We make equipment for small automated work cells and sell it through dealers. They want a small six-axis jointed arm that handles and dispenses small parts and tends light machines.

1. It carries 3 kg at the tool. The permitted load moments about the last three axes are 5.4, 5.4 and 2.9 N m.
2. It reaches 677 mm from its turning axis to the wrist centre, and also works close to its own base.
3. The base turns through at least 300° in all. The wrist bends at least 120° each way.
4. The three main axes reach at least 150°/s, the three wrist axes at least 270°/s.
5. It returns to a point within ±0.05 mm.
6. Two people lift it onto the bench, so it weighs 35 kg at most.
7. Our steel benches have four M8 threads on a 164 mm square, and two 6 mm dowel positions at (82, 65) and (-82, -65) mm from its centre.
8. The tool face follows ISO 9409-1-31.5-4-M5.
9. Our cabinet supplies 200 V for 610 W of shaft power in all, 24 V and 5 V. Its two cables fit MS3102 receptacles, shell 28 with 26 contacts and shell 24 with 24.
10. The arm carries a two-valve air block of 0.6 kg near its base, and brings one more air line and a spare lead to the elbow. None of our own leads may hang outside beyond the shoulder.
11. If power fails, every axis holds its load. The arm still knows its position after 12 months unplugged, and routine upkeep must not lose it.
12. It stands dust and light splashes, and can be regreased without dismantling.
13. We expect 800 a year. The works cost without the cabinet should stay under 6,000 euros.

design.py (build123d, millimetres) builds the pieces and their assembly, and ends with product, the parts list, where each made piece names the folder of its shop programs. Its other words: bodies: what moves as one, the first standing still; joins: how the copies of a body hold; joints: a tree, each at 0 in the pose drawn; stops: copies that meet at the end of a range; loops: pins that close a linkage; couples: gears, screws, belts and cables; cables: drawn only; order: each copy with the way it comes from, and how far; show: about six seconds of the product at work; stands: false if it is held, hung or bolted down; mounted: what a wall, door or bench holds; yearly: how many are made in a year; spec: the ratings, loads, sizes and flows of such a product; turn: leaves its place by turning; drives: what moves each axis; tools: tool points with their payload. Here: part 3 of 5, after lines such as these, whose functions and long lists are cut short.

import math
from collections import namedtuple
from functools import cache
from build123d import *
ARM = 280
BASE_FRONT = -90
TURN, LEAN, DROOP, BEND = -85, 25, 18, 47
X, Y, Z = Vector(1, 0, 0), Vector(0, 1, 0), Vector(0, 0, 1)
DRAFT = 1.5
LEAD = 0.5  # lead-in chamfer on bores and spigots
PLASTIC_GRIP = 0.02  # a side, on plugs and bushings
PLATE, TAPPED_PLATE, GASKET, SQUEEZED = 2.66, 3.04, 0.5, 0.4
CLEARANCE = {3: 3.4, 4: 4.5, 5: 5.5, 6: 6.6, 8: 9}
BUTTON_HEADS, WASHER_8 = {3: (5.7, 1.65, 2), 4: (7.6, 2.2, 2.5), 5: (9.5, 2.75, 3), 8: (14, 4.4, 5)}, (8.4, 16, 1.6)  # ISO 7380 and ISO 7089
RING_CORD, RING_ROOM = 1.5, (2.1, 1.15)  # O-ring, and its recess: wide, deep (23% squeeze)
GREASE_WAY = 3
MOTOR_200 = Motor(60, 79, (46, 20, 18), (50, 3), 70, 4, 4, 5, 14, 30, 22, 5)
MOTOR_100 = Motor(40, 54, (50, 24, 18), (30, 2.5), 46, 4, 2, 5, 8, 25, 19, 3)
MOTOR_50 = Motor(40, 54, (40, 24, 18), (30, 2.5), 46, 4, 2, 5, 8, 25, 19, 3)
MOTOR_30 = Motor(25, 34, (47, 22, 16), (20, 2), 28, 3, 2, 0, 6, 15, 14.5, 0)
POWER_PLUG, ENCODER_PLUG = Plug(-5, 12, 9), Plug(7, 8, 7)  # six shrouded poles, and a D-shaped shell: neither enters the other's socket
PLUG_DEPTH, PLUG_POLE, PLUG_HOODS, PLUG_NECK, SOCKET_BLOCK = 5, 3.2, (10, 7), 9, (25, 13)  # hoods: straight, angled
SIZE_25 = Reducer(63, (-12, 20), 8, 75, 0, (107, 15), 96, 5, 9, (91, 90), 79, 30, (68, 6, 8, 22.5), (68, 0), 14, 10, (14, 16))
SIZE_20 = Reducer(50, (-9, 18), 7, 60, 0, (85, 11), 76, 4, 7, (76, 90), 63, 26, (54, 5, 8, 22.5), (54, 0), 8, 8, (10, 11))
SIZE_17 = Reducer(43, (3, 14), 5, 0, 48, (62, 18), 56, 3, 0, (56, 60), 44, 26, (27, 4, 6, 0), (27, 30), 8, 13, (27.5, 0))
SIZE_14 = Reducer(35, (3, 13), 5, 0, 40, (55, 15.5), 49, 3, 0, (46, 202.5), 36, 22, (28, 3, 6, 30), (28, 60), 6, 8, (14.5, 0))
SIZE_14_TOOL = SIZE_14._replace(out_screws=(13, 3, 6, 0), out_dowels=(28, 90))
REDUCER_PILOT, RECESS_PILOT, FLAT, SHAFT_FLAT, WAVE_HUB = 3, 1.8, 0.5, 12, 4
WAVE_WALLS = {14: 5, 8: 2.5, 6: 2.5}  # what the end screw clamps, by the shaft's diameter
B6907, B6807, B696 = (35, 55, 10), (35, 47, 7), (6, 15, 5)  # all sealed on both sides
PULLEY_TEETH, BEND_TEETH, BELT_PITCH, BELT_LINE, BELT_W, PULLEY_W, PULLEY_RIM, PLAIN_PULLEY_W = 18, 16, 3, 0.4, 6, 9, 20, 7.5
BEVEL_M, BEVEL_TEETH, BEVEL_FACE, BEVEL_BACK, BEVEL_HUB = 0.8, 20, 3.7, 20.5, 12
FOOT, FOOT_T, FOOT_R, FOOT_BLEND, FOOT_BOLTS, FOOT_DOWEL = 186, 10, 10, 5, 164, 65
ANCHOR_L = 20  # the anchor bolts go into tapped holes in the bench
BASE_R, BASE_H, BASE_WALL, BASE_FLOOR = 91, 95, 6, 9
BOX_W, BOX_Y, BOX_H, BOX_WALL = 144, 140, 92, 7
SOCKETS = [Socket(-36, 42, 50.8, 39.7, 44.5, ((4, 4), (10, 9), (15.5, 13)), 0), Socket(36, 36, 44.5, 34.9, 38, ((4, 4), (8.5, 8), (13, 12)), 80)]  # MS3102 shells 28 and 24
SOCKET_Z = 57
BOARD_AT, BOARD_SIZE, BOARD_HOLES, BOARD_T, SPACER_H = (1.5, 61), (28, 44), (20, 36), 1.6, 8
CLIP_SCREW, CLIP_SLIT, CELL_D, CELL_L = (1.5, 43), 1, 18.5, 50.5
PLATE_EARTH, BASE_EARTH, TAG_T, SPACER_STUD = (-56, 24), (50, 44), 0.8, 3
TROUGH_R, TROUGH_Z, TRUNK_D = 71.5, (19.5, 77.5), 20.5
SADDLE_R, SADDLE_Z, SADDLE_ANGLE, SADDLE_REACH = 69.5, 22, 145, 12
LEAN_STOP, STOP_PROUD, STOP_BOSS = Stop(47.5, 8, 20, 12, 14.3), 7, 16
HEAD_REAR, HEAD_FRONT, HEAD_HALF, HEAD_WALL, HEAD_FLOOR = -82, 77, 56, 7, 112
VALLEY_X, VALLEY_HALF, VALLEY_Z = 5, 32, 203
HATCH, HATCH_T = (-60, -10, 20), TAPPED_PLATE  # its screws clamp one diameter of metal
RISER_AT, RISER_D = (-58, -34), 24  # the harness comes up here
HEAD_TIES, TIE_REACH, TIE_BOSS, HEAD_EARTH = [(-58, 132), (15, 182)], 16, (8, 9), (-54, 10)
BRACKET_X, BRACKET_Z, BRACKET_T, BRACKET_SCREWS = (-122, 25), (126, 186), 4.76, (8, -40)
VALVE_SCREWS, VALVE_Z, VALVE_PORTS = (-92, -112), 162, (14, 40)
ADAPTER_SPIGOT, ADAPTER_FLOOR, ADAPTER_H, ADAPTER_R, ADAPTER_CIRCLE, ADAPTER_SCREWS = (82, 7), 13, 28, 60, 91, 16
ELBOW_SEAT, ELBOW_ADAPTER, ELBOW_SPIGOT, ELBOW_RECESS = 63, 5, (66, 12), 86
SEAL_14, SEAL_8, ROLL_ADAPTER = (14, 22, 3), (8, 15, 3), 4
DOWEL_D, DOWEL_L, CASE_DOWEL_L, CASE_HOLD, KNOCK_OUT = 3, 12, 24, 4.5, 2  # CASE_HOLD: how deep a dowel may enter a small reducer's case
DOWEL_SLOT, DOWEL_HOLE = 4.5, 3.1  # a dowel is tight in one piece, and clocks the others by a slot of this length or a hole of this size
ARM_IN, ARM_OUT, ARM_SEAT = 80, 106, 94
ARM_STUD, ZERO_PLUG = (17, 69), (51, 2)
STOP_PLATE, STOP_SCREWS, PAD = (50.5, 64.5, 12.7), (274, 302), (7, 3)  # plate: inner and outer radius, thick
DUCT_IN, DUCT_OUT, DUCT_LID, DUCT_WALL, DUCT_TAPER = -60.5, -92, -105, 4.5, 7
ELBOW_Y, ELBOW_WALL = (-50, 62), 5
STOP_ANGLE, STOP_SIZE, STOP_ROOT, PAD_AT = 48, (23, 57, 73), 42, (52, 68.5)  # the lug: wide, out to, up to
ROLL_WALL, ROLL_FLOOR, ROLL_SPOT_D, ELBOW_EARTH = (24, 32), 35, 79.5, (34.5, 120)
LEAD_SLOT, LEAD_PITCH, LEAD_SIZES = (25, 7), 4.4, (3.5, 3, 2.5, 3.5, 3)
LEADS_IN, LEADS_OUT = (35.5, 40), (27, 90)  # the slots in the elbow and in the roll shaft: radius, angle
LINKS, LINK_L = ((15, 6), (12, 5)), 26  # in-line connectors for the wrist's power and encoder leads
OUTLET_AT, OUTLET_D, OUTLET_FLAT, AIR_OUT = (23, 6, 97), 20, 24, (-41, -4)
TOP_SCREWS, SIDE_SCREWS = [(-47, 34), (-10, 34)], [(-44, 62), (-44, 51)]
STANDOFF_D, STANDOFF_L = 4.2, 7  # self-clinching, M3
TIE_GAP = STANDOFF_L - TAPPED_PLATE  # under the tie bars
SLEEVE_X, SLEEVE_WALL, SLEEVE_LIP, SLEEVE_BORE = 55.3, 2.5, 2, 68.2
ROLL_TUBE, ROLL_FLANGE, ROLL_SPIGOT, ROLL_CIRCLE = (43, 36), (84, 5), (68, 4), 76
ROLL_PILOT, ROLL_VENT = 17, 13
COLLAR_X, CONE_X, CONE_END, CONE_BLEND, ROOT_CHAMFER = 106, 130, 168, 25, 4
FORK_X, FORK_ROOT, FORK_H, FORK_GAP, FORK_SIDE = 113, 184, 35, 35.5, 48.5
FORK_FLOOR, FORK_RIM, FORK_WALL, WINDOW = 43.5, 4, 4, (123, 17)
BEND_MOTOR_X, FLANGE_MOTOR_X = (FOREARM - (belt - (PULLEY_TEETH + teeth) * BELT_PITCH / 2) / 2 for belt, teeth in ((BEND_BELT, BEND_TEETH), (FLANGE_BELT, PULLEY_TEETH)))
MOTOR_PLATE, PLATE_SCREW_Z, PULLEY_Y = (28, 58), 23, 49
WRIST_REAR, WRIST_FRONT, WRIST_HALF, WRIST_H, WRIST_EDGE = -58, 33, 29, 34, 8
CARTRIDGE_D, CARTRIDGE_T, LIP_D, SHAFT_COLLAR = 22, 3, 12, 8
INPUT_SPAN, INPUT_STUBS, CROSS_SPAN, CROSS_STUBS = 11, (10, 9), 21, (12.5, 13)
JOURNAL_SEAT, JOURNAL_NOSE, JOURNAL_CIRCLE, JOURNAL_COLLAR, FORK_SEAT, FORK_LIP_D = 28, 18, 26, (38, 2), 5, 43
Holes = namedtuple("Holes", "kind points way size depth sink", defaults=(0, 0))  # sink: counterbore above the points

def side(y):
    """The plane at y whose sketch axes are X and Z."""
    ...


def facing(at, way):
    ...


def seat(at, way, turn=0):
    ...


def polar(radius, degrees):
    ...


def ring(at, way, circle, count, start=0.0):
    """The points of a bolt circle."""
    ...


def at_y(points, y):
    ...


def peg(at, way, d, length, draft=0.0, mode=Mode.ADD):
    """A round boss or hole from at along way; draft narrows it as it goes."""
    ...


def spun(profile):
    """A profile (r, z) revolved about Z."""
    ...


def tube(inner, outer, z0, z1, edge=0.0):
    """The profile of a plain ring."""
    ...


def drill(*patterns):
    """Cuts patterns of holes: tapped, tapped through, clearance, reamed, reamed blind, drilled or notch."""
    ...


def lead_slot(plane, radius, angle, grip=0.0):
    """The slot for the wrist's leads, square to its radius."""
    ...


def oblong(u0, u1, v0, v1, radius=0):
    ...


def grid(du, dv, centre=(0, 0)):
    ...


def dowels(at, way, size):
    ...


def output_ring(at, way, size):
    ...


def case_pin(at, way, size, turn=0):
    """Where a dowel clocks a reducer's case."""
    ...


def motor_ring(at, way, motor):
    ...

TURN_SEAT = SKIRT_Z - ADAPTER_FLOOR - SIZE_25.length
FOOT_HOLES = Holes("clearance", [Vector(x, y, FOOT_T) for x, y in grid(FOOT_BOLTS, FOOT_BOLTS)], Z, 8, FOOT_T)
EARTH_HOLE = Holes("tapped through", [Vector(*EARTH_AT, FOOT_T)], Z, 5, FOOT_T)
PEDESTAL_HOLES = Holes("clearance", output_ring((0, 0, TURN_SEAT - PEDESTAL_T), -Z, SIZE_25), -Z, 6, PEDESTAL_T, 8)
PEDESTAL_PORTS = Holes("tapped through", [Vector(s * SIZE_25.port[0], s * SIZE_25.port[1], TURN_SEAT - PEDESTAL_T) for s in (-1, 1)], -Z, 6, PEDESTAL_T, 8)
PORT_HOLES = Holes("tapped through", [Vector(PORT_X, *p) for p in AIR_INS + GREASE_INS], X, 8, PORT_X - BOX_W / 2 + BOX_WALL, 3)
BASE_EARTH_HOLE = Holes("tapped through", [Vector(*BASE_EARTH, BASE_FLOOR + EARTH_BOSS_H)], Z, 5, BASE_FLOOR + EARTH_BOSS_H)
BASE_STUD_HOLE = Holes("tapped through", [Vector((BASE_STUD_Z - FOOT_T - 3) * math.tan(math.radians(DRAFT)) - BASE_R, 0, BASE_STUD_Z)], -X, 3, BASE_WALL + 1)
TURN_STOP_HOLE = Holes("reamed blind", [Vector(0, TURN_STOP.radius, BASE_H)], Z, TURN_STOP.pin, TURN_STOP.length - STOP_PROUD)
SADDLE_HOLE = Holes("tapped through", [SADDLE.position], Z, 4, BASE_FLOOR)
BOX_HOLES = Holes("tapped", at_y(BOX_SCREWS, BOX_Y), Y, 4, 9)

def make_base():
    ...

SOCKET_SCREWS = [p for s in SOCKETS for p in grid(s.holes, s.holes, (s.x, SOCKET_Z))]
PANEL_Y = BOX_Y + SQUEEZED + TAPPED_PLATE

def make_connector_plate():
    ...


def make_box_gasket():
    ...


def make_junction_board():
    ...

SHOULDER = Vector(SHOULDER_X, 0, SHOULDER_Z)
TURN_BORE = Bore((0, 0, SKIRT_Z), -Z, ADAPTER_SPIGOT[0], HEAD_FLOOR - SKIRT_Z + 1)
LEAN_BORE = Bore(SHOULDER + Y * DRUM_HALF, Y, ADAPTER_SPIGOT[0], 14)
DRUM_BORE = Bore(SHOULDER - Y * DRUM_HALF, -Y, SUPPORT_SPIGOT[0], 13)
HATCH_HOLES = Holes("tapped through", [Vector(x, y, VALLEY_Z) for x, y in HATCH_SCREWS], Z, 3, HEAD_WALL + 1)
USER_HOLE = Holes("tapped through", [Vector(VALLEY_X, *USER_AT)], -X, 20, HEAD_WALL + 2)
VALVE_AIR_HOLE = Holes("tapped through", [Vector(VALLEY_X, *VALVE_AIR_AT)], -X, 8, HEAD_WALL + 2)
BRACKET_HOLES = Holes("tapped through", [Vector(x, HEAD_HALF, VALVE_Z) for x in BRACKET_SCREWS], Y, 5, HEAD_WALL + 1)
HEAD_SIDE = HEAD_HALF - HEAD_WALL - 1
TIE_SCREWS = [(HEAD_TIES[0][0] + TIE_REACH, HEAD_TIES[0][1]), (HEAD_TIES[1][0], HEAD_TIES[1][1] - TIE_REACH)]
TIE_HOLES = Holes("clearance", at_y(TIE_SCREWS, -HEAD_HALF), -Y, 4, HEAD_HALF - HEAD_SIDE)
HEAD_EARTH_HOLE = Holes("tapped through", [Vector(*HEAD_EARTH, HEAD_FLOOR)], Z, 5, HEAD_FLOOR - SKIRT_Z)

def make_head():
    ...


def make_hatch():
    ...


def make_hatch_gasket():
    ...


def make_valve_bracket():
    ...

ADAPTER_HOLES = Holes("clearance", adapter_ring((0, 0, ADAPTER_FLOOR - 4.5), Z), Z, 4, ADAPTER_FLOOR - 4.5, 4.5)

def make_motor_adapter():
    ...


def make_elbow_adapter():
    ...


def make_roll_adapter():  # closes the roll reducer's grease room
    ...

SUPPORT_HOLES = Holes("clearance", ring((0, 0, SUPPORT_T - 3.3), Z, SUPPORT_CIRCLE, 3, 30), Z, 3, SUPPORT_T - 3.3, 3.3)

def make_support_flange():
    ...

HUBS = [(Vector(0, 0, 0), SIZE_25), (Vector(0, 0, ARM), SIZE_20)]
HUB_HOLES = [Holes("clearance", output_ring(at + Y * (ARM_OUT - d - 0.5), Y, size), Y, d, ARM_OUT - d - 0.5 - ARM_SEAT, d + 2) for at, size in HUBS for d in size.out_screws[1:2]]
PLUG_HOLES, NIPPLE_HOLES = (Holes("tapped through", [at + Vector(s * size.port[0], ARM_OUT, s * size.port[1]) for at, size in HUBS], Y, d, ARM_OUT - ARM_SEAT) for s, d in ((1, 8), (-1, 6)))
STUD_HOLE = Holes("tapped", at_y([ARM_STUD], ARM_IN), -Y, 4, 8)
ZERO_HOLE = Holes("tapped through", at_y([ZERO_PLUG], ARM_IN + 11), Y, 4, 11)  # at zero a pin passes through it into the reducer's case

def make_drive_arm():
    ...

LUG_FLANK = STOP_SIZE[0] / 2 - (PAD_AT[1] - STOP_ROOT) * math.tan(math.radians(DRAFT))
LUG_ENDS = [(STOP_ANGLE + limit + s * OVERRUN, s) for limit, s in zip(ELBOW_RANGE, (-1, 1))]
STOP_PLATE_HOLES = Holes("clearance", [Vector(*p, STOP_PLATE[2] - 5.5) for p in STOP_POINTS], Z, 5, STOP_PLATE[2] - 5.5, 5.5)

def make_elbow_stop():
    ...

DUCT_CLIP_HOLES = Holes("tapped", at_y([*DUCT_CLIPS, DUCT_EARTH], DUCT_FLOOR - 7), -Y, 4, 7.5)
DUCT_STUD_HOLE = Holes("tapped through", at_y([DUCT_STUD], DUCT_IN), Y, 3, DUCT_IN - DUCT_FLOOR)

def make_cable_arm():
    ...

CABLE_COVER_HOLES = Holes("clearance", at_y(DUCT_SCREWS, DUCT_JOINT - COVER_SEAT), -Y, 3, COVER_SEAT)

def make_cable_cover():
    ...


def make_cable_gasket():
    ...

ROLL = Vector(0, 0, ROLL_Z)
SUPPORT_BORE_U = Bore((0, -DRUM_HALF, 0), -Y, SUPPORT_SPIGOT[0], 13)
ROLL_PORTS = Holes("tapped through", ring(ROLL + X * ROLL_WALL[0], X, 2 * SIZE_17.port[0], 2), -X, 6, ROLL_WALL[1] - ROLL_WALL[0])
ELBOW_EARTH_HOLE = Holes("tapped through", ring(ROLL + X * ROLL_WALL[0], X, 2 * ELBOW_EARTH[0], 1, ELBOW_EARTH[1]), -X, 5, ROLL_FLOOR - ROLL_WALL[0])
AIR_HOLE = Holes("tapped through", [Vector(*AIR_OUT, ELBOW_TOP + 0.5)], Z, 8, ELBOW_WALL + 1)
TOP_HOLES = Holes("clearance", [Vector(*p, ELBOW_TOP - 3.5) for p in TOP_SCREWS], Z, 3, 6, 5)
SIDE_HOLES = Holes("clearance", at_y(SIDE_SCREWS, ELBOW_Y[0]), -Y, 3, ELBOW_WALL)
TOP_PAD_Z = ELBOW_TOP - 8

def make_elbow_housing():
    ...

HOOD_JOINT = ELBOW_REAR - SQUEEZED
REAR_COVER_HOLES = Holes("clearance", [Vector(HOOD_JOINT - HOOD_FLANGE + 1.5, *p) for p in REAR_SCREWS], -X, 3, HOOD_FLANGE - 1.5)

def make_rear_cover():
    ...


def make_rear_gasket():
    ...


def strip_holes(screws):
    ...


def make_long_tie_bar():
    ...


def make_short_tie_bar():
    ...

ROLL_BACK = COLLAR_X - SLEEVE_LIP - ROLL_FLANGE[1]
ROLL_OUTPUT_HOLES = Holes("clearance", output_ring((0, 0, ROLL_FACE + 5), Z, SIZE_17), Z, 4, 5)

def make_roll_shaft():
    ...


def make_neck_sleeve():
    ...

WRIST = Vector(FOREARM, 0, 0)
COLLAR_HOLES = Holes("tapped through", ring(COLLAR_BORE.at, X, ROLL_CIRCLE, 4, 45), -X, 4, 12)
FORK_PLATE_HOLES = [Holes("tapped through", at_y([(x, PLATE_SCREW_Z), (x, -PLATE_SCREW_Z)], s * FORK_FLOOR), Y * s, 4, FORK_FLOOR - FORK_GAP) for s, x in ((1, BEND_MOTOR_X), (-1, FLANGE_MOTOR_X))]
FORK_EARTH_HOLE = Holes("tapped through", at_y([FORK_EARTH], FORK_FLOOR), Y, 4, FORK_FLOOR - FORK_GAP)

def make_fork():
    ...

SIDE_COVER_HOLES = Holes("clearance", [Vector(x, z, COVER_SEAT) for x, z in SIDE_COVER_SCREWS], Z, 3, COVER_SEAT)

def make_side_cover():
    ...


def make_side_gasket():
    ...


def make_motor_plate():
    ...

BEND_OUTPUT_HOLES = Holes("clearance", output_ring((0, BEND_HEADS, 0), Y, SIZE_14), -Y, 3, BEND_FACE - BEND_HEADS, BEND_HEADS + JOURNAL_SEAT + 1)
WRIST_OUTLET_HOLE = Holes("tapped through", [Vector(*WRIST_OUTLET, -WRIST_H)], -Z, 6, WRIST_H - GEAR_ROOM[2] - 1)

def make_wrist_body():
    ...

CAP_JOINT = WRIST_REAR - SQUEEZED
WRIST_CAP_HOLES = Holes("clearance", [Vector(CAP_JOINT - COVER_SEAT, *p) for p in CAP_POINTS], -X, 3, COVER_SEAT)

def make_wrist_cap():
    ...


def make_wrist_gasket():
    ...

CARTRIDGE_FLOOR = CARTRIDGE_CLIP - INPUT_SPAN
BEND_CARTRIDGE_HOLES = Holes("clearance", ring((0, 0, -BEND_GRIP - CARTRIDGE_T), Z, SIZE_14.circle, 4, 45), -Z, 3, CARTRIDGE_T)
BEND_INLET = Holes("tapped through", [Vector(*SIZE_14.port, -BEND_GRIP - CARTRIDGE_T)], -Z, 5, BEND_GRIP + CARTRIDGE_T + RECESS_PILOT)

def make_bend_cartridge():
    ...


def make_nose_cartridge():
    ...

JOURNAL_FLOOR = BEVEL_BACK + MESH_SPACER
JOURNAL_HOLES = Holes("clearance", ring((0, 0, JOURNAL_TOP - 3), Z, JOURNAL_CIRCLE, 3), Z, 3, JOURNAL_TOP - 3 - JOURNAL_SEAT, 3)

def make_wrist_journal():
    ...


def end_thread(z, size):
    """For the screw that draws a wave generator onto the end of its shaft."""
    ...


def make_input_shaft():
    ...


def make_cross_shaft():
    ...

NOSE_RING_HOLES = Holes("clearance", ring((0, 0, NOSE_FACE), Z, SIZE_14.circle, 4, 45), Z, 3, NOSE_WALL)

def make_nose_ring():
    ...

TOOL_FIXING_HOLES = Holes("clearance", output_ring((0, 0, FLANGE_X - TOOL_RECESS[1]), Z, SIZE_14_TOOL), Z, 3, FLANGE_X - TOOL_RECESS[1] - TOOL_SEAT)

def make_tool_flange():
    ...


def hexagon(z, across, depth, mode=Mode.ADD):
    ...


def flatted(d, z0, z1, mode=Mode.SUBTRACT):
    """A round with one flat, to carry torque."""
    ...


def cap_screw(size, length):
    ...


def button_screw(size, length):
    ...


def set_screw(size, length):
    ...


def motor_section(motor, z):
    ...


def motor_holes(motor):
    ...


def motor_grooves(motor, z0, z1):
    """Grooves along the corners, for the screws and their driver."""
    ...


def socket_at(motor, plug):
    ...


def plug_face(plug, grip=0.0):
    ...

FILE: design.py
def make_grommet():
    """It is slit to each lead, and its slot squeezes it onto them."""
    with BuildPart() as grommet:
        extrude(lead_slot(Plane.XY, 0, 0, 0.15), ROLL_FLOOR - ROLL_WALL[0], dir=-Z)
        for k, d in enumerate(LEAD_SIZES):
            peg((0, LEAD_PITCH * (k - 2), 0), -Z, d, ROLL_FLOOR - ROLL_WALL[0], mode=Mode.SUBTRACT)
    return grommet.part


def bushing(d, length):
    r = d / 2 + PLASTIC_GRIP
    return spun([(r - 1, 0.8, 0.3), (r + 1, 0.8, 0.3), (r + 1, 0), (r, 0), (r, -length, 0.3), (r - 1, -length, 0.3)])


@cache
def motor_stator(motor):
    length = motor.lengths[0]
    with BuildPart() as stator:
        extrude(motor_section(motor, 0), -length)
        add(spun([(0, 0), (motor.pilot[0] / 2 - 0.01, 0), (motor.pilot[0] / 2 - 0.01, motor.pilot[1], 0.3), (0, motor.pilot[1])]))
        motor_grooves(motor, -length, -motor.flange)
        drill(motor_holes(motor))
        peg((0, 0, 5), -Z, motor.shaft + 0.04, length + 5, mode=Mode.SUBTRACT)
        peg((0, 0, -8), -Z, motor.square / 2 + 0.6, length - 14, mode=Mode.SUBTRACT)
    return stator.part


def rotor_threads(motor):
    return [end_thread(motor.reach, motor.end_screw)] if motor.end_screw else []


@cache
def motor_rotor(motor):
    r, core, length = motor.shaft / 2, motor.square / 4, motor.lengths[0]
    tail = -sum(motor.lengths[:2]) - 8
    with BuildPart() as rotor:
        add(spun([(0, tail), (r, tail), (r, 6.05 - length), (core, 6.05 - length), (core, -8.05), (r, -8.05), (r, motor.reach, 0.4), (0, motor.reach)]))
        extrude(Plane.XY.offset(motor.reach) * oblong(r - FLAT, 10, -10, 10), -SHAFT_FLAT, mode=Mode.SUBTRACT)
        drill(*rotor_threads(motor))
    return rotor.part


@cache
def motor_brake(motor):
    top, bottom = -motor.lengths[0], -sum(motor.lengths[:2])
    with BuildPart() as brake:
        extrude(motor_section(motor, top), bottom - top)
        motor_grooves(motor, bottom, top)
        peg((0, 0, top), -Z, motor.shaft + 0.04, top - bottom, mode=Mode.SUBTRACT)
    return brake.part


@cache
def motor_encoder(motor):
    top, bottom = -sum(motor.lengths[:2]), -sum(motor.lengths)
    with BuildPart() as encoder:
        add(spun(tube(0, min(motor.square * 0.85, 40), bottom, top, 1)))
        extrude(Plane.XY.offset(top) * oblong(-SOCKET_BLOCK[0] / 2, SOCKET_BLOCK[0] / 2, 0, motor.socket, 1), -SOCKET_BLOCK[1])
        for plug in (POWER_PLUG, ENCODER_PLUG):
            extrude(facing(socket_at(motor, plug), Y) * plug_face(plug), PLUG_DEPTH, dir=-Y, mode=Mode.SUBTRACT)
        peg((0, 0, top), -Z, motor.shaft + 0.04, 9, mode=Mode.SUBTRACT)
    return encoder.part


def case_threads(size):
    """The small units are screwed on from behind."""
    return Holes("tapped", ring((0, 0, 0), Z, size.circle, *((6, 30) if size is SIZE_17 else (4, 0))), -Z, size.screw, 9)


def output_threads(size):
    """The screws' holes, and on a size 14 the grease way in its middle."""
    d = size.out_screws[1]
    holes = [Holes("drilled", output_ring((0, 0, size.length), Z, size), Z, d, {6: 8.5, 5: 6.8, 4: 8.5, 3: 7}[d])]
    return holes + [Holes("drilled", [Z * size.length], Z, 5, size.length - size.cup[1])] * (size.wave == SIZE_14.wave)


def roller_track(size, r):
    """The crossed rollers' way at radius r, upward: round the cup of a large unit, and beyond that of a small one."""
    z, half = (size.flange[1] / 2 + 1, 2) if size.pilot else (size.cup[1] + 1, 1)
    return [(r, z - half), (r + half, z), (r, z + half)]


@cache
def reducer_case(size):
    """Circular spline and the outer ring of the crossed roller bearing."""
    (flange, high), (mouth, disc), wave, out = size.flange, size.cup, size.wave / 2 + 0.05, size.output / 2 + 0.05
    if size.pilot:
        outside, inside = [(wave, mouth), (size.pilot / 2 - 0.01, mouth, LEAD), (size.pilot / 2 - 0.01, 0)], [(out, 2), (wave, 2)]
    else:
        floor = RECESS_PILOT + RING_ROOM[1]
        outside, inside = [(wave, floor), (size.recess / 2, floor), (size.recess / 2, 0, 0.3)], [(out, disc - 0.05), (wave, disc - 0.05)]
    with BuildPart() as case:
        add(spun([*outside, (flange / 2 - 0.01, 0, LEAD), (flange / 2 - 0.01, high, LEAD), (out, high), *roller_track(size, out)[::-1], *inside]))
        if size.pilot:
            drill(Holes("clearance", ring((0, 0, size.grip), Z, size.circle, 8, 22.5), Z, size.screw, size.grip, high))
        else:
            drill(case_threads(size))
        hold = {SIZE_25: (CASE_DOWEL_L - ADAPTER_FLOOR) / 2, SIZE_20: (CASE_DOWEL_L - ELBOW_ADAPTER) / 2}.get(size, CASE_HOLD)
        drill(Holes("reamed", case_pin((0, 0, 0), Z, size), -Z, DOWEL_HOLE, hold))
        if size is SIZE_25:
            drill(Holes("reamed", [Vector(-LEAN_STOP.radius, 0, high)], Z, LEAN_STOP.pin, LEAN_STOP.length - STOP_PROUD), Holes("reamed", [Vector(ZERO_PLUG[0], -ZERO_PLUG[1], high)], Z, DOWEL_D, 8))
        if size is SIZE_17:
            for s, z in ((1, mouth + 2), (-1, disc - 2)):  # grease goes in at the teeth and out at the bearing
                peg((s * size.port[0], 0, 0), Z, GREASE_WAY, z + 1.5, mode=Mode.SUBTRACT)
                peg((0, 0, z), X * s, GREASE_WAY - 1, size.port[0], mode=Mode.SUBTRACT)
        if size is SIZE_14:
            drill(Holes("clearance", ring((0, 0, high), Z, size.circle, 4, 45), Z, size.screw, high), Holes("reamed", case_pin((0, 0, high), Z, size), Z, DOWEL_D, 6))
    return case.part


def output_seal(size):
    """The O-ring that lies round a large unit's two grease ports."""
    return size.out_screws[0] - 2 * size.out_screws[1] - 2


@cache
def reducer_output(size):
    """Flexspline and the inner ring of the crossed roller bearing."""
    (mouth, disc), wave, out, face = size.cup, size.wave / 2, size.output / 2 - 0.01, size.length
    returned = [(wave + 1.5, disc), (wave + 1.5, 2.5), (out, 2.5)] if size.pilot else []
    with BuildPart() as output:
        add(spun([(wave - 1, mouth), (wave, mouth), (wave, disc), *returned, *roller_track(size, out), (out, face, LEAD), (0, face), (0, disc), (wave - 1, disc)]))
        drill(*output_threads(size), Holes("reamed", dowels((0, 0, face), Z, size), Z, DOWEL_D, DOWEL_L / 2))
        if size is SIZE_17:
            peg((0, 0, face), -Z, ROLL_PILOT, 2, mode=Mode.SUBTRACT)
            peg((0, 0, disc), Z, size.shaft + 2 * WAVE_HUB + 2, 5, mode=Mode.SUBTRACT)
        if size.pilot:  # grease goes into the cup, through the wave bearing and the teeth, and out from behind the cup
            add(spun(tube(output_seal(size), output_seal(size) + 2 * RING_ROOM[0], face - RING_ROOM[1], face)), mode=Mode.SUBTRACT)
            port, middle = Vector(size.port[0], -size.port[1]), Z * (disc + face) / 2
            peg(Z * face - port, -Z, GREASE_WAY, face - disc, mode=Mode.SUBTRACT)
            peg(Z * face + port, -Z, GREASE_WAY, (face - disc) / 2 + 1.5, mode=Mode.SUBTRACT)
            with Locations(Plane(middle + port, z_dir=port)):
                Cylinder(1, wave + 0.75 - port.length, align=(Align.CENTER, Align.CENTER, Align.MIN), mode=Mode.SUBTRACT)
            peg(middle + Z * 1.5 + port.normalized() * (wave + 0.75), -Z, GREASE_WAY, (face - disc) / 2 + 1.5, mode=Mode.SUBTRACT)
    return output.part


@cache
def wave_generator(size):
    """The floor of its flatted bore stands on the shaft's end, and a screw draws it there."""
    start, end, wall = size.cup[0] + 0.5 * bool(size.pilot), size.shaft_end, WAVE_WALLS[size.shaft]
    wave, hub = size.wave / 2 - 1.05, size.shaft / 2 + WAVE_HUB
    with BuildPart() as cam:
        add(spun([(0, start), (wave, start, 0.3), (wave, start + size.cam, 0.3), (hub, start + size.cam), (hub, end + wall, 0.3), (0, end + wall)]))
        flatted(size.shaft, start, end)
        peg((0, 0, start), Z, size.shaft, max(end - SHAFT_FLAT + 2 - start, 1), mode=Mode.SUBTRACT)
        peg((0, 0, end), Z, CLEARANCE[5 if size is SIZE_25 else 3], wall, mode=Mode.SUBTRACT)
    return cam.part


def pulley_r(teeth):
    return round(teeth * BELT_PITCH / math.pi - 2 * BELT_LINE, 1) / 2


def toothed_pulley(teeth, flanged):
    """The plain one lets the belt slide on; the flanged one guides it."""
    r, rim = pulley_r(teeth), (PULLEY_W - (BELT_W + 1 if flanged else PLAIN_PULLEY_W)) / 2
    with BuildPart() as pulley:
        if flanged:
            add(spun([(0, 0), (PULLEY_RIM / 2, 0), (PULLEY_RIM / 2, rim - 0.5), (r, rim), (r, PULLEY_W - rim), (PULLEY_RIM / 2, PULLEY_W - rim + 0.5), (PULLEY_RIM / 2, PULLEY_W), (0, PULLEY_W)]))
        else:
            peg((0, 0, rim), Z, 2 * r, PLAIN_PULLEY_W)
        with BuildSketch(Plane.XY.offset(rim)):
            with PolarLocations(r - 0.3, teeth, 180 / teeth):
                Circle(0.9)
        extrude(amount=PULLEY_W - 2 * rim, mode=Mode.SUBTRACT)
        flatted(B696[0], 0, PULLEY_W)
        peg((0, 0, PULLEY_W / 2), X, 3, r + 1, mode=Mode.SUBTRACT)
    return pulley.part


def belt(span, teeth):
    """A toothed belt from its motor's pulley along X; its teeth are drawn on the straight runs only."""
    small, large = pulley_r(teeth), pulley_r(PULLEY_TEETH)
    slope = math.degrees(math.asin((large - small) / span))
    with BuildPart() as band:
        with BuildSketch():
            for back, mode in ((1.3, Mode.ADD), (0, Mode.SUBTRACT)):
                (x0, y0), (x1, y1) = polar(small + back, 90 + slope), polar(large + back, 90 + slope)
                with BuildLine():
                    Line((x0, y0), (span + x1, y1))
                    ThreePointArc((span + x1, y1), (span + large + back, 0), (span + x1, -y1))
                    Line((span + x1, -y1), (x0, -y0))
                    ThreePointArc((x0, -y0), (-small - back, 0), (x0, y0))
                make_face(mode=mode)
            with Locations(*(Pos(span / 2, s * (small + large) / 2) * Rot(0, 0, s * slope) for s in (1, -1))):
                with GridLocations(BELT_PITCH, 0, int((span - 12) / BELT_PITCH), 1):
                    Rectangle(1.5, 2.2)
        extrude(amount=BELT_W)
    return band.part

def make_bevel_gear():
    """A mitre gear, with the tip of its pitch cone at the origin."""
    pitch_r, m = BEVEL_M * BEVEL_TEETH / 2, BEVEL_M
    cone, slant = pitch_r * math.sqrt(2), math.sqrt(0.5)
    toe = 1 - BEVEL_FACE / cone

    def on_cone(rise, share=1.0):
        return (pitch_r + rise * slant) * share, (pitch_r - rise * slant) * share

    def tooth_gap(share):
        flank = [(half * m, rise * m) for half, rise in ((0.48, -1.25), (0.63, -0.6), (0.86, 0), (1.11, 0.5), (1.42, 1), (1.63, 1.3))]
        points = [Vector(on_cone(rise, share)[0], half * share * s, on_cone(rise, share)[1]) for s, run in ((1, flank), (-1, flank[::-1])) for half, rise in run]
        return Face(Wire.make_polygon(points))

    with BuildPart() as gear:
        add(spun([(0, on_cone(-1.6 * m, toe)[1]), on_cone(-1.6 * m, toe), on_cone(m, toe), on_cone(m), on_cone(-2.2 * m), (BEVEL_HUB / 2, on_cone(-2.2 * m)[1] + 0.5),
                  (BEVEL_HUB / 2, BEVEL_BACK, 0.3), (0, BEVEL_BACK)]))
        flatted(B696[0], 0, BEVEL_BACK)
        gap = Solid.make_loft([tooth_gap(share).outer_wire() for share in (toe - 0.05, 1.05)], ruled=True)
        add([Rot(0, 0, 360 * k / BEVEL_TEETH) * gap for k in range(BEVEL_TEETH)], mode=Mode.SUBTRACT)
        peg((0, 0, BEVEL_BACK - 4.5), X, 3, BEVEL_HUB, mode=Mode.SUBTRACT)
    return gear.part


def receptacle(socket):
    """Power and signal differ in shell and key."""
    half, back, r = socket.flange / 2, socket.hole / 2 - 0.3, socket.shell / 2
    with BuildPart() as shell:
        extrude(oblong(-half, half, -half, half, 4), 3)
        add(spun([(0, -14), (back, -14, 1), (back, 0), (r, 0), (r, 22, 1), (r - 2.5, 22), (r - 2.5, 8), (0, 8)]))
        extrude(Plane.XY.offset(8) * Rot(0, 0, socket.key) * oblong(-1, 1, r - 4, r - 2), 12)
        with BuildSketch(Plane.XY.offset(8)):
            for radius, count in socket.rings:
                with PolarLocations(radius, count, 15):
                    Circle(0.8)
        extrude(amount=8)
        drill(Holes("clearance", [Vector(*p, 3) for p in grid(socket.holes, socket.holes)], Z, 3, 3))
    return shell.part


def make_user_plug():
    """Screw-in receptacle with its plug and boot."""
    return spun([(0, -9), (10, -9, 1), (10, 0), (13, 0), (13, 4), (11.5, 4), (11.5, 8), (14.5, 8, 1), (14.5, 22, 1), (13, 22), (13, 46), (11, 50), (12.5, 52), (12.5, 58),
                 (9.5, 62), (9, 92, 2), (0, 92)])


AIR_THREAD, AIR_SOCKET = (8, 8), (6, 3, 15)  # thread: across, long; push-in socket: tube, floor, mouth
AIR_TAIL = (0, 0, -AIR_THREAD[1] - 5)


def air_fitting(push_in):
    """A bulkhead fitting that takes a 4 mm tube inside; outside it has a push-in socket, or a low port."""
    (thread, length), high = AIR_THREAD, AIR_SOCKET[2] if push_in else 5
    with BuildPart() as fitting:
        add(spun([(0, AIR_TAIL[2]), (3.2, AIR_TAIL[2], 0.5), (3.2, -length), (thread / 2, -length, 0.5), (thread / 2, 0), (thread / 2 + 1.5, 0), (thread / 2 + 1.5, high, 0.8), (0, high)]))
        if push_in:
            hexagon(0, 11.5, 5)
            peg((0, 0, high), -Z, AIR_SOCKET[0], high - AIR_SOCKET[1], mode=Mode.SUBTRACT)
        else:
            hexagon(high, 4.5, -3.5, Mode.SUBTRACT)
        peg(AIR_TAIL, Z, 2.5, high - AIR_TAIL[2], mode=Mode.SUBTRACT)
    return fitting.part


NIPPLE_HEAD = [(3, 0), (3, 3), (2.3, 5), (2.3, 6), (3.25, 7), (3.25, 8.2), (2, 10), (0, 10)]
UNION_MOUTH = (0, 0, 9)


def make_grease_nipple():
    with BuildPart() as nipple:
        add(spun([(0, -5.5), (3, -5.5, 0.5), *NIPPLE_HEAD]))
        hexagon(0, 9, 3)
        peg((0, 0, 10), -Z, 1.6, 16, mode=Mode.SUBTRACT)
    return nipple.part


def grease_fitting(inlet):
    """A bulkhead fitting that takes a 4 mm tube inside; outside it has a nipple, or a screw cap."""
    thread, length = AIR_THREAD
    head = NIPPLE_HEAD if inlet else [(4.5, 0), (4.5, 9, 1), (0, 9)]
    with BuildPart() as fitting:
        add(spun([(0, AIR_TAIL[2]), (3.2, AIR_TAIL[2], 0.5), (3.2, -length), (thread / 2, -length, 0.5), (thread / 2, 0), *head]))
        hexagon(0, 11.5, 4)
        peg(AIR_TAIL, Z, 2.5, (10 if inlet else 7) - AIR_TAIL[2], mode=Mode.SUBTRACT)
    return fitting.part


def make_grease_union():
    with BuildPart() as union:
        add(spun([(1.25, -6), (3, -6, 0.5), (3, 0), (4.5, 0), (4.5, UNION_MOUTH[2], 1), (1.25, UNION_MOUTH[2])]))
        hexagon(UNION_MOUTH[2], 2.5, -6, Mode.SUBTRACT)
    return union.part


def make_pin_plug():
    r = DOWEL_D / 2 + PLASTIC_GRIP
    return spun([(0, -6), (r, -6, 0.3), (r, 0), (2.5, 0), (2.5, 1, 0.3), (0, 1)])


def make_outlet_cap():
    return spun([(0, 3), (0, 0.5), (OUTLET_D / 2 - 1.5, 0.5), (OUTLET_D / 2 - 1.5, -7), (OUTLET_D / 2 + PLASTIC_GRIP, -7, 0.6), (OUTLET_D / 2 + PLASTIC_GRIP, 0), (13.5, 0), (13.5, 1.8), (12, 3)])


LUG_MOUTH = (0, 8, 16.5)


def make_earth_lug():
    with BuildPart() as lug:
        add(spun(tube(5.3, 10, 0, 1)))
        extrude(oblong(-2, 2, 3.5, 9), 1)
        peg(LUG_MOUTH, -Z, 5, LUG_MOUTH[2] - 0.5)
    return lug.part


TAG_MOUTH = (0, 12, 1.8)


def make_earth_tag():
    with BuildPart() as tag:
        add(spun(tube(4.3, 8, 0, TAG_T)))
        extrude(oblong(-1.5, 1.5, 3, 7), TAG_T)
        peg(TAG_MOUTH, -Y, 2 * TAG_MOUTH[2] - 0.2, 6)
    return tag.part


def make_harness_saddle():
    """A foot with its screw at the origin, and a cable tie round the harness."""
    high = SADDLE_Z - BASE_FLOOR
    with BuildPart() as saddle:
        extrude(oblong(-5, 5, -5, SADDLE_REACH + 4, 2), 2)
        extrude(oblong(-4, 4, SADDLE_REACH - 3, SADDLE_REACH + 3), high - TRUNK_D / 2)
        peg((0, SADDLE_REACH - 2.4, high), Y, TRUNK_D + 2.6, 4.8)
        peg((0, SADDLE_REACH - 4, high), Y, TRUNK_D, 8, mode=Mode.SUBTRACT)
        peg((0, 0, 0), Z, CLEARANCE[4], 2, mode=Mode.SUBTRACT)
    return saddle.part


TIE_THREAD = Holes("drilled", [Vector()], -Z, 4, TIE_BOSS[1])


def make_tie_mount():
    """A foot with a threaded insert at the origin, and a cable tie round the harness."""
    centre = Vector(-TIE_REACH, 0, HEAD_SIDE + RISER_AT[1])
    with BuildPart() as mount:
        extrude(oblong(-TIE_REACH - 5, 5, -5, 5, 2), centre.Z - TRUNK_D / 2 - 0.5)
        peg((0, 0, 0), Z, *TIE_BOSS)
        peg(centre - Y * 2.4, Y, TRUNK_D + 2.6, 4.8)
        peg(centre - Y * 4, Y, TRUNK_D, 8, mode=Mode.SUBTRACT)
        drill(TIE_THREAD)
    return mount.part


def make_tie_spacer():
    """Its head sinks flush into the bar at z = 0."""
    return spun(tube(3, STANDOFF_D, 0, STANDOFF_L))


def make_spacer():
    with BuildPart() as spacer:
        hexagon(0, 5.5, SPACER_H)
        peg((0, 0, 0), -Z, 3, SPACER_STUD)
        peg((0, 0, SPACER_H), -Z, 3, 6, mode=Mode.SUBTRACT)
    return spacer.part


@cache
def p_clip(d, width, screw, slit=0):
    """A nylon clip round a bundle or cell along Y, with its screw at the origin. On the cell its two tabs stand a slit apart, so that the screw draws it tight."""
    reach = d / 2 + 6.5
    with BuildPart() as clip:
        peg((-reach, -width / 2, d / 2 + 1), Y, d + 2, width)
        extrude(oblong(-reach, 4, -width / 2, width / 2), 2 + slit)
        if slit:
            extrude(Plane.XY.offset(1) * oblong(-reach, 4, -width, width), slit, mode=Mode.SUBTRACT)
        peg((-reach, -width / 2, d / 2 + 1), Y, d, width, mode=Mode.SUBTRACT)
        peg((0, 0, 0), Z, CLEARANCE[screw], 2 + slit, mode=Mode.SUBTRACT)
    return clip.part


def make_cell():
    end = CELL_L / 2
    return spun([(0, -end), (CELL_D / 2, -end, 0.5), (CELL_D / 2, end - 1, 0.5), (2.2, end - 1), (2.2, end), (0, end)])


@cache
def hexagon_nut(size, across, high):
    with BuildPart() as nut:
        hexagon(0, across, high)
        peg((0, 0, 0), Z, size, high, mode=Mode.SUBTRACT)
    return nut.part


Y_INLET = (0, -12, 6)


def make_y_fitting():
    with BuildPart() as fitting:
        peg((0, 0, 0), Z, 11, 12)
        peg(Y_INLET, Y, 10, 12)
        with Locations((0, 0, -4)):
            Box(9, 12, 10)
        for s in (1, -1):
            peg((0, s * 6, 0), -Z, 11, 20)
    return fitting.part


VALVE_HOLES = Holes("tapped", at_y([(x, VALVE_Z) for x in VALVE_SCREWS], 0), -Y, 4, 9)


def make_valve_block():
    """Two solenoid valves on a manifold; y = 0 on its bracket."""
    with BuildPart() as block:
        extrude(side(0) * oblong(-120, -82, 145, 187, 2), 54, dir=Y)
        extrude(side(4) * oblong(-84, -45, 140, 176, 3), 48, dir=Y)
        for y in VALVE_PORTS:
            peg((-120, y, 164), -X, 14, 10)
            extrude(side(y - 11) * oblong(-166, -130, 149, 181, 3), 22, dir=Y)
            extrude(side(y - 7) * oblong(-182, -166, 160, 178, 3), 14, dir=Y)
            hexagon_at = Plane((-101, y, 187))
            with BuildSketch(hexagon_at):
                RegularPolygon(8, 6, major_radius=False)
            extrude(amount=7)
            peg((-101, y, 194), Z, 12, 12)
            peg((-45, y, 160), X, 15, 7)
            peg((-38, y, 160), X, 11, 13)
            peg((-25, y, 153), Z, 12, 24)
        drill(VALVE_HOLES)
    return block.part


# ================================================================ where everything stands
BASE_FRAME = Pos(0, 0, ANCHOR_L - WASHER_8[2] - FOOT_T)  # on the face of the bench, which lies above the tips of the anchor bolts
HEAD_FRAME = BASE_FRAME * Rot(0, 0, BASE_FRONT + TURN)
ARM_FRAME = HEAD_FRAME * Pos(SHOULDER) * Rot(0, LEAN, 0)
ELBOW_FRAME = ARM_FRAME * Pos(0, 0, ARM) * Rot(0, DROOP, 0)
FORK_FRAME = ELBOW_FRAME * Pos(ROLL)
WRIST_FRAME = FORK_FRAME * Pos(WRIST) * Rot(0, BEND, 0)


def up(place, z, turn=0):
    return place * Pos(0, 0, z) * Rot(0, 0, turn)


def spot(place, *point):
    return (place * Pos(*point)).position


def heading(place, way=Z):
    return spot(place, Vector(way)) - place.position


def over(place, points, z):
    return [place * Pos(*p, z) for p in points]


def lying(frame, plane, z=0.0):
    return up(frame * Location(plane), z)


GASKET_SINK = (SQUEEZED - GASKET) / 2
ADAPTERS = [HEAD_FRAME * seat(b.at, b.way) for b in (TURN_BORE, LEAN_BORE)]
ELBOW_DRIVE = ELBOW_FRAME * seat(Y * ELBOW_SEAT, Y, 90)
LARGE_MOTORS = [up(place, -ADAPTER_SPIGOT[1], 90) for place in ADAPTERS]
ELBOW_MOTOR = up(ELBOW_DRIVE, -ELBOW_SPIGOT[1])
ROLL_MOTOR = ELBOW_FRAME * seat(ROLL + X * ROLL_WALL[0], X, 180)
MOTOR_PLATES = [FORK_FRAME * seat((x, s * FORK_FLOOR, 0), Y * s) for s, x in ((1, BEND_MOTOR_X), (-1, FLANGE_MOTOR_X))]
WRIST_MOTORS = [up(MOTOR_PLATES[0], 0, 180), MOTOR_PLATES[1]]
MOTORS = [*((place, MOTOR_200) for place in LARGE_MOTORS), (ELBOW_MOTOR, MOTOR_100), (ROLL_MOTOR, MOTOR_50), *((place, MOTOR_30) for place in WRIST_MOTORS)]
POWER_PLUGS, ENCODER_PLUGS = ([place * seat(socket_at(size, plug), Y) for place, size in MOTORS] for plug in (POWER_PLUG, ENCODER_PLUG))

TURN_CASE, LEAN_CASE = (up(place, ADAPTER_FLOOR) for place in ADAPTERS)
ELBOW_CASE = up(ELBOW_DRIVE, ELBOW_ADAPTER)
ROLL_CASE = ELBOW_FRAME * seat(ROLL + X * (ROLL_WALL[1] + ROLL_ADAPTER), X)
BEND_INPUT = FORK_FRAME * seat(WRIST + Y * FORK_GAP, -Y)
FLANGE_INPUT = WRIST_FRAME * seat(X * (WRIST_FRONT + CARTRIDGE_T), X)
TURN_OUTPUT = BASE_FRAME * seat(Z * (TURN_SEAT + SIZE_25.length), -Z)
LEAN_OUTPUT, ELBOW_OUTPUT = (ARM_FRAME * seat(at + Y * (ARM_SEAT - size.length), Y) for at, size in HUBS)
BEND_OUTPUT = WRIST_FRAME * seat(Y * FORK_GAP, -Y)
OUTPUTS = [(TURN_OUTPUT, SIZE_25), (LEAN_OUTPUT, SIZE_25), (ELBOW_OUTPUT, SIZE_20), (ROLL_CASE, SIZE_17), (BEND_OUTPUT, SIZE_14), (FLANGE_INPUT, SIZE_14_TOOL)]
OUTPUT_RINGS = [up(place, size.length - RING_ROOM[1] / 2) for place, size in OUTPUTS[:3]]
RECESS_RINGS = [up(place, RECESS_PILOT + RING_ROOM[1] / 2) for place in (ROLL_CASE, BEND_INPUT, FLANGE_INPUT)]
WAVES = {"Turn": (up(TURN_CASE, 0, 90), SIZE_25), "Shoulder": (up(LEAN_CASE, 0, 90), SIZE_25), "Elbow": (ELBOW_CASE, SIZE_20),
         "Roll": (up(ROLL_CASE, 0, 180), SIZE_17), "Bend": (BEND_INPUT, SIZE_14), "Flange": (FLANGE_INPUT, SIZE_14)}

SUPPORTS = [HEAD_FRAME * seat(DRUM_BORE.at, -Y), ELBOW_FRAME * seat(SUPPORT_BORE_U.at, -Y)]
ROLL_AXIS = FORK_FRAME * seat((0, 0, 0), X)
FLANGE_AXIS = WRIST_FRAME * seat((0, 0, 0), X)
CROSS_AXIS = WRIST_FRAME * seat((0, 0, 0), -Y)
FORK_BEARING = up(CROSS_AXIS, FORK_FLOOR - FORK_SEAT)
MESH = 180 / BEVEL_TEETH
SHAFTS = [up(BEND_INPUT, CARTRIDGE_FLOOR), up(FLANGE_INPUT, CARTRIDGE_FLOOR), up(CROSS_AXIS, JOURNAL_FLOOR, MESH)]
SPANS = (INPUT_SPAN, INPUT_SPAN, CROSS_SPAN)
SHAFT_BEARINGS = [up(place, z) for place, span in zip(SHAFTS, SPANS) for z in (0, span - B696[2])]
BEVELS = [FLANGE_AXIS, up(CROSS_AXIS, 0, MESH)]
PULLEYS = [up(WRIST_MOTORS[0], PULLEY_Y - FORK_FLOOR), FORK_FRAME * seat(WRIST + Y * PULLEY_Y, Y), up(WRIST_MOTORS[1], PULLEY_Y - FORK_FLOOR), up(CROSS_AXIS, PULLEY_Y, MESH)]
BELTS = [up(place, PULLEY_Y - FORK_FLOOR + (PULLEY_W - BELT_W) / 2) for place in MOTOR_PLATES]
FORK_SIDES = [FORK_FRAME * seat(Y * s * FORK_SIDE, Y * s) for s in (1, -1)]
SIDE_COVERS = [up(place, SQUEEZED) for place in FORK_SIDES]

PANEL = lying(BASE_FRAME, side(PANEL_Y))
RECEPTACLES = [BASE_FRAME * seat((s.x, PANEL_Y, SOCKET_Z), Y) for s in SOCKETS]
BOARD = PANEL * Pos(*BOARD_AT, TAPPED_PLATE + SPACER_H)
CELL_CLIP = PANEL * Pos(*CLIP_SCREW, TAPPED_PLATE) * Rot(0, 0, 90)
CELL = CELL_CLIP * seat((-CELL_D / 2 - 6.5, 0, CELL_D / 2 + 1), -Y)
BOX_PORTS = [BASE_FRAME * seat(p, X) for p in PORT_HOLES.points]
AIR_FITTINGS = [*BOX_PORTS[:2], HEAD_FRAME * seat(VALVE_AIR_HOLE.points[0], -X)]
UNIONS = [BASE_FRAME * seat(p, -Z) for p in PEDESTAL_PORTS.points]
ROLL_NIPPLE, ROLL_PLUG = (ELBOW_FRAME * seat(p, -X) for p in ROLL_PORTS.points)
AIR_PORT = ELBOW_FRAME * Pos(AIR_HOLE.points[0])
Y_FITTING = HEAD_FRAME * Pos(-53, 85, 303) * Rot(0, -14, 0)
*HARNESS_CLIPS, ARM_TAG = (ARM_FRAME * seat(p, -Y, 180) for p in DUCT_CLIP_HOLES.points)
PLATE_TAG = PANEL * Pos(*PLATE_EARTH, TAPPED_PLATE) * Rot(0, 0, -90)
FORK_TAG = FORK_FRAME * seat(FORK_EARTH_HOLE.points[0], Y, 180)
LUGS = [*(BASE_FRAME * Pos(holes.points[0]) for holes in (EARTH_HOLE, BASE_EARTH_HOLE)), HEAD_FRAME * seat(HEAD_EARTH_HOLE.points[0], Z, 180), ELBOW_FRAME * seat(ELBOW_EARTH_HOLE.points[0], -X, -ELBOW_EARTH[1])]
TIE_MOUNTS = [HEAD_FRAME * seat(p, Y, turn) for p, turn in zip(at_y(TIE_SCREWS, -HEAD_SIDE), (0, 90))]
GROMMETS = [up(ROLL_AXIS, x, angle) * Pos(radius, 0) for x, (radius, angle) in ((ROLL_FLOOR, LEADS_IN), (COLLAR_X + ROLL_SPIGOT[1], LEADS_OUT))]
VALVE_BLOCK = HEAD_FRAME * Pos(0, HEAD_HALF + BRACKET_T, 0)
USER_PLUG = HEAD_FRAME * seat(USER_HOLE.points[0], -X)
LONG_TIE = ELBOW_FRAME * Pos((TOP_SCREWS[0][0] + TOP_SCREWS[1][0]) / 2, TOP_SCREWS[0][1], TOP_PAD_Z - TIE_GAP - TAPPED_PLATE)
SHORT_TIE = ELBOW_FRAME * seat((SIDE_SCREWS[0][0], ELBOW_Y[0] + ELBOW_WALL + TIE_GAP, (SIDE_SCREWS[0][1] + SIDE_SCREWS[1][1]) / 2), Y, 90)
TIE_SPACERS = [*over(LONG_TIE, strip_holes(TOP_SCREWS), 0), *(SHORT_TIE * seat((*p, TAPPED_PLATE), -Z) for p in strip_holes(SIDE_SCREWS))]
POWER_LINKS, ENCODER_LINKS = ([LONG_TIE * Pos(0, s * wide / 2, z) for s in (1, -1)] for (wide, _), z in zip(LINKS, (-LINKS[1][1], 0)))

# ---- dowels: two in each reducer's output, then one in each small reducer's case, and one in the collar
DOWELS = [*(place * Pos(p) for place, size in OUTPUTS for p in dowels(Z * (size.length - DOWEL_L / 2), Z, size)),
          ROLL_CASE * Pos(case_pin(Z * (-DOWEL_L - ROLL_ADAPTER) / 2, Z, SIZE_17)[0]),
          *(place * Pos(case_pin(Z * (CASE_HOLD - DOWEL_L), Z, SIZE_14)[0]) for place in (up(BEND_INPUT, 0, 45), FLANGE_INPUT)), ROLL_AXIS * Pos(ROLL_CIRCLE / 2, 0, ROLL_BACK)]
CASE_DOWELS = [place * Pos(case_pin(Z * (-CASE_DOWEL_L - through) / 2, Z, size)[0]) for place, size, through in ((TURN_CASE, SIZE_25, ADAPTER_FLOOR), (LEAN_CASE, SIZE_25, ADAPTER_FLOOR), (ELBOW_CASE, SIZE_20, ELBOW_ADAPTER))]

# ---- stops
TURN_BUFFER, LEAN_BUFFER = BASE_FRAME * Pos(TURN_STOP_HOLE.points[0]), LEAN_CASE * Pos(-LEAN_STOP.radius, 0, SIZE_25.flange[1])
ELBOW_STOP = lying(ARM_FRAME * Pos(0, 0, ARM), side(ARM_IN))
STOP_PADS = [lying(ELBOW_FRAME, side(PAD_AT[1])) * Rot(0, 0, STOP_ANGLE) * Pos(PAD_AT[0], -LUG_FLANK) * Rot(-90 + DRAFT, 0, 0),
             up(ELBOW_STOP, STOP_PLATE[2] - PAD[0] / 2, LUG_ENDS[1][0]) * Pos(PAD_AT[0], LUG_FLANK + PAD[1]) * Rot(-90, 0, 0)]

# ---- screws: each set by its body, its length and the places of its heads; all but the earth screws go in with medium thread locker
Screws = namedtuple("Screws", "body size length places standard", defaults=("ISO4762",))


def heads(frame, holes, above=0.0):
    return [up(frame * seat(p, holes.way), above) for p in holes.points]


def behind_flange(place, motor):
    return [place * seat(p, -Z) for p in motor_ring(Z * -motor.flange, Z, motor)]


def on_case(place, size):
    return [place * Pos(p) for p in ring(Z * size.grip, Z, size.circle, 8, 22.5)]


def on_flat(place, z, length):
    return [place * seat((B696[0] / 2 - FLAT + length, 0, z), X)]


def on_waves(*axes):
    return [up(place, size.shaft_end + WAVE_WALLS[size.shaft]) for place, size in map(WAVES.get, axes)]


SCREWS = {
    "Turn output screw": Screws("base", 6, 20, heads(BASE_FRAME, PEDESTAL_HOLES)),
    "Plate screw": Screws("base", 4, 10, heads(BASE_FRAME, BOX_HOLES, SQUEEZED + TAPPED_PLATE)),
    "Receptacle screw": Screws("base", 3, 6, [BASE_FRAME * seat(p, Y) for p in at_y(SOCKET_SCREWS, PANEL_Y + 3)]),
    "Board screw": Screws("base", 3, 6, over(BOARD, grid(*BOARD_HOLES), BOARD_T)),
    "Cell clip screw": Screws("base", 3, 6, [up(CELL_CLIP, 2 + CLIP_SLIT)]),
    "Earth screw": Screws(None, 5, 10, [up(place, 1) for place in LUGS]),
    "Base stud": Screws("base", 3, 5, heads(BASE_FRAME, BASE_STUD_HOLE), "ISO7380"),
    "Anchor bolt": Screws("base", 8, ANCHOR_L, heads(BASE_FRAME, FOOT_HOLES, WASHER_8[2]), "ISO7380"),
    "Plate earth screw": Screws("base", 4, 8, [BASE_FRAME * seat(p, Y) for p in at_y([PLATE_EARTH], PANEL_Y)]),
    "Saddle screw": Screws("base", 4, 8, heads(BASE_FRAME, SADDLE_HOLE, 2), "ISO7380"),
    "Large motor screw": Screws("head", 4, 12, [p for place in LARGE_MOTORS for p in behind_flange(place, MOTOR_200)]),
    "Adapter screw": Screws("head", 4, 16, [p for place in ADAPTERS for p in heads(place, ADAPTER_HOLES)]),
    "Large case screw": Screws("head", 5, 16, on_case(TURN_CASE, SIZE_25) + on_case(LEAN_CASE, SIZE_25)),
    "Shoulder flange screw": Screws("head", 3, 10, heads(SUPPORTS[0], SUPPORT_HOLES)),
    "Hatch screw": Screws("head", 3, 10, heads(HEAD_FRAME, HATCH_HOLES, SQUEEZED + HATCH_T)),
    "Tie mount screw": Screws("head", 4, 16, heads(HEAD_FRAME, TIE_HOLES)),
    "Bracket screw": Screws("head", 5, 12, heads(HEAD_FRAME, BRACKET_HOLES, BRACKET_T)),
    "Valve screw": Screws("head", 4, 12, heads(VALVE_BLOCK, VALVE_HOLES, BRACKET_T)),
    "Shoulder hub screw": Screws("lower arm", 6, 12, heads(ARM_FRAME, HUB_HOLES[0])),
    "Elbow hub screw": Screws("lower arm", 5, 12, heads(ARM_FRAME, HUB_HOLES[1])),
    "Grease plug": Screws("lower arm", 8, 8, heads(ARM_FRAME, PLUG_HOLES), "ISO4026"),
    "Arm stud": Screws("lower arm", 4, 6, heads(ARM_FRAME, STUD_HOLE)),
    "Zero plug": Screws("lower arm", 4, 6, heads(ARM_FRAME, ZERO_HOLE)),
    "Stop screw": Screws("lower arm", 5, 16, heads(ELBOW_STOP, STOP_PLATE_HOLES)),
    "Cable arm stud": Screws("cable arm", 3, 5, heads(ARM_FRAME, DUCT_STUD_HOLE)),
    "Harness clip screw": Screws("cable arm", 4, 8, [up(place, 2) for place in HARNESS_CLIPS]),
    "Arm earth screw": Screws("cable arm", 4, 6, [up(ARM_TAG, TAG_T)]),
    "Cable cover screw": Screws("cable arm", 3, 10, heads(ARM_FRAME, CABLE_COVER_HOLES)),
    "Small motor screw": Screws("elbow", 4, 12, behind_flange(ELBOW_MOTOR, MOTOR_100) + behind_flange(ROLL_MOTOR, MOTOR_50)),
    "Elbow case screw": Screws("elbow", 4, 20, on_case(ELBOW_CASE, SIZE_20)),
    "Roll case screw": Screws("elbow", 3, 16, heads(ROLL_CASE, case_threads(SIZE_17), ROLL_ADAPTER + ROLL_WALL[1] - ROLL_WALL[0])),
    "Elbow flange screw": Screws("elbow", 3, 10, heads(SUPPORTS[1], SUPPORT_HOLES)),
    "Top tie screw": Screws("elbow", 3, 10, heads(ELBOW_FRAME, TOP_HOLES)),
    "Side tie screw": Screws("elbow", 3, 10, heads(ELBOW_FRAME, SIDE_HOLES)),
    "Rear cover screw": Screws("elbow", 3, 10, heads(ELBOW_FRAME, REAR_COVER_HOLES)),
    "Roll grease plug": Screws("elbow", 6, 6, [ROLL_PLUG], "ISO4026"),
    "Roll output screw": Screws("forearm", 4, 12, heads(ROLL_AXIS, ROLL_OUTPUT_HOLES)),
    "Collar screw": Screws("forearm", 4, 16, heads(FORK_FRAME, COLLAR_HOLES, SLEEVE_LIP + ROLL_FLANGE[1])),
    "Bend case screw": Screws("forearm", 3, 16, heads(BEND_INPUT, BEND_CARTRIDGE_HOLES)),
    "Wrist motor screw": Screws("forearm", 3, 6, [p for place in WRIST_MOTORS for p in heads(place, motor_holes(MOTOR_30), PLATE)]),
    "Motor plate screw": Screws("forearm", 4, 10, [p for holes in FORK_PLATE_HOLES for p in heads(FORK_FRAME, holes, PLATE)]),
    "Side cover screw": Screws("forearm", 3, 10, [p for place in SIDE_COVERS for p in heads(place, SIDE_COVER_HOLES)]),
    "Fork earth screw": Screws("forearm", 4, 8, [up(FORK_TAG, TAG_T)]),
    "Bend grease plug": Screws("forearm", 5, 5, heads(BEND_INPUT, BEND_INLET), "ISO4026"),
    "Bend output screw": Screws("wrist", 3, 8, heads(WRIST_FRAME, BEND_OUTPUT_HOLES), "ISO7380"),
    "Journal screw": Screws("wrist", 3, 25, heads(CROSS_AXIS, JOURNAL_HOLES)),
    "Wrist grease plug": Screws("wrist", 6, 6, heads(WRIST_FRAME, WRIST_OUTLET_HOLE), "ISO4026"),
    "Nose screw": Screws("wrist", 3, 25, heads(FLANGE_AXIS, NOSE_RING_HOLES)),
    "Wrist cap screw": Screws("wrist", 3, 10, heads(WRIST_FRAME, WRIST_CAP_HOLES)),

    "Tool flange screw": Screws("flange", 3, 10, heads(FLANGE_AXIS, TOOL_FIXING_HOLES)),
    "Flange grease plug": Screws("flange", 5, 5, [up(FLANGE_INPUT, SIZE_14.length)], "ISO4026"),
    "Large wave screw": Screws(None, 5, 12, on_waves("Turn", "Shoulder"), "ISO7380"),
    "Wave screw": Screws(None, 3, 8, on_waves("Elbow", "Roll", "Bend", "Flange"), "ISO7380"),
    "Pulley set screw": Screws(None, 3, 3, [p for place in PULLEYS for p in on_flat(place, PULLEY_W / 2, 3)], "ISO4026"),
    "Gear set screw": Screws(None, 3, 3, [p for place in BEVELS for p in on_flat(place, BEVEL_BACK - 4.5, 3)], "ISO4026"),
}


def screws(name):
    s = SCREWS[name]
    return copies({"ISO4762": cap_screw, "ISO7380": button_screw, "ISO4026": set_screw}[s.standard](s.size, s.length), s.places)


def copies(piece, places):
    return [place * piece for place in places]


if __name__ == "__main__":
    assembly = Compound(children=[
        BASE_FRAME * make_base(),  # Base-1
        lying(BASE_FRAME, side(BOX_Y + SQUEEZED), GASKET_SINK) * make_box_gasket(),  # Box gasket-1
        PANEL * make_connector_plate(),  # Connector plate-1
        BOARD * make_junction_board(),  # Junction board-1
        HEAD_FRAME * make_head(),  # Head-1
        HEAD_FRAME * Pos(0, 0, VALLEY_Z + GASKET_SINK) * make_hatch_gasket(),  # Hatch gasket-1
        HEAD_FRAME * Pos(0, 0, VALLEY_Z + SQUEEZED) * make_hatch(),  # Hatch-1
        lying(HEAD_FRAME, side(HEAD_HALF + BRACKET_T)) * make_valve_bracket(),  # Valve bracket-1
        *copies(make_motor_adapter(), ADAPTERS),  # Motor adapter
        *copies(make_support_flange(), SUPPORTS),  # Support flange
        ARM_FRAME * make_drive_arm(),  # Drive arm-1
        ELBOW_STOP * make_elbow_stop(),  # Elbow stop-1
        ARM_FRAME * make_cable_arm(),  # Cable arm-1
        lying(ARM_FRAME, side(DUCT_OUT), GASKET_SINK) * make_cable_gasket(),  # Cable gasket-1
        ARM_FRAME * make_cable_cover(),  # Cable cover-1
        ELBOW_FRAME * make_elbow_housing(),  # Elbow housing-1
        ELBOW_DRIVE * make_elbow_adapter(),  # Elbow adapter-1
        lying(ELBOW_FRAME, Plane.YZ.offset(HOOD_JOINT), GASKET_SINK) * make_rear_gasket(),  # Rear gasket-1
        ELBOW_FRAME * make_rear_cover(),  # Rear cover-1
        LONG_TIE * make_long_tie_bar(),  # Long tie bar-1
        SHORT_TIE * make_short_tie_bar(),  # Short tie bar-1
        ROLL_CASE * make_roll_adapter(),  # Roll adapter-1
        ROLL_AXIS * make_roll_shaft(),  # Roll shaft-1
        ROLL_AXIS * make_neck_sleeve(),  # Neck sleeve-1
        FORK_FRAME * make_fork(),  # Fork-1
        *copies(make_side_gasket(), [up(place, GASKET_SINK) for place in FORK_SIDES]),  # Side gasket
        *copies(make_side_cover(), SIDE_COVERS),  # Side cover
        *copies(make_motor_plate(), MOTOR_PLATES),  # Motor plate
        BEND_INPUT * make_bend_cartridge(),  # Bend cartridge-1
        WRIST_FRAME * make_wrist_body(),  # Wrist body-1
        lying(WRIST_FRAME, Plane.YZ.offset(CAP_JOINT), GASKET_SINK) * make_wrist_gasket(),  # Wrist gasket-1
        WRIST_FRAME * make_wrist_cap(),  # Wrist cap-1
        CROSS_AXIS * make_wrist_journal(),  # Wrist journal-1
        FLANGE_INPUT * make_nose_cartridge(),  # Nose cartridge-1
        *copies(make_input_shaft(), SHAFTS[:2]),  # Input shaft
        SHAFTS[2] * make_cross_shaft(),  # Cross shaft-1
        FLANGE_AXIS * make_nose_ring(),  # Nose ring-1
        FLANGE_AXIS * make_tool_flange(),  # Tool flange-1

        *copies(motor_stator(MOTOR_200), LARGE_MOTORS),  # Large motor stator
        *copies(motor_rotor(MOTOR_200), LARGE_MOTORS),  # Large motor rotor
        *copies(motor_brake(MOTOR_200), LARGE_MOTORS),  # Large motor brake
        *copies(motor_encoder(MOTOR_200), LARGE_MOTORS),  # Large motor encoder
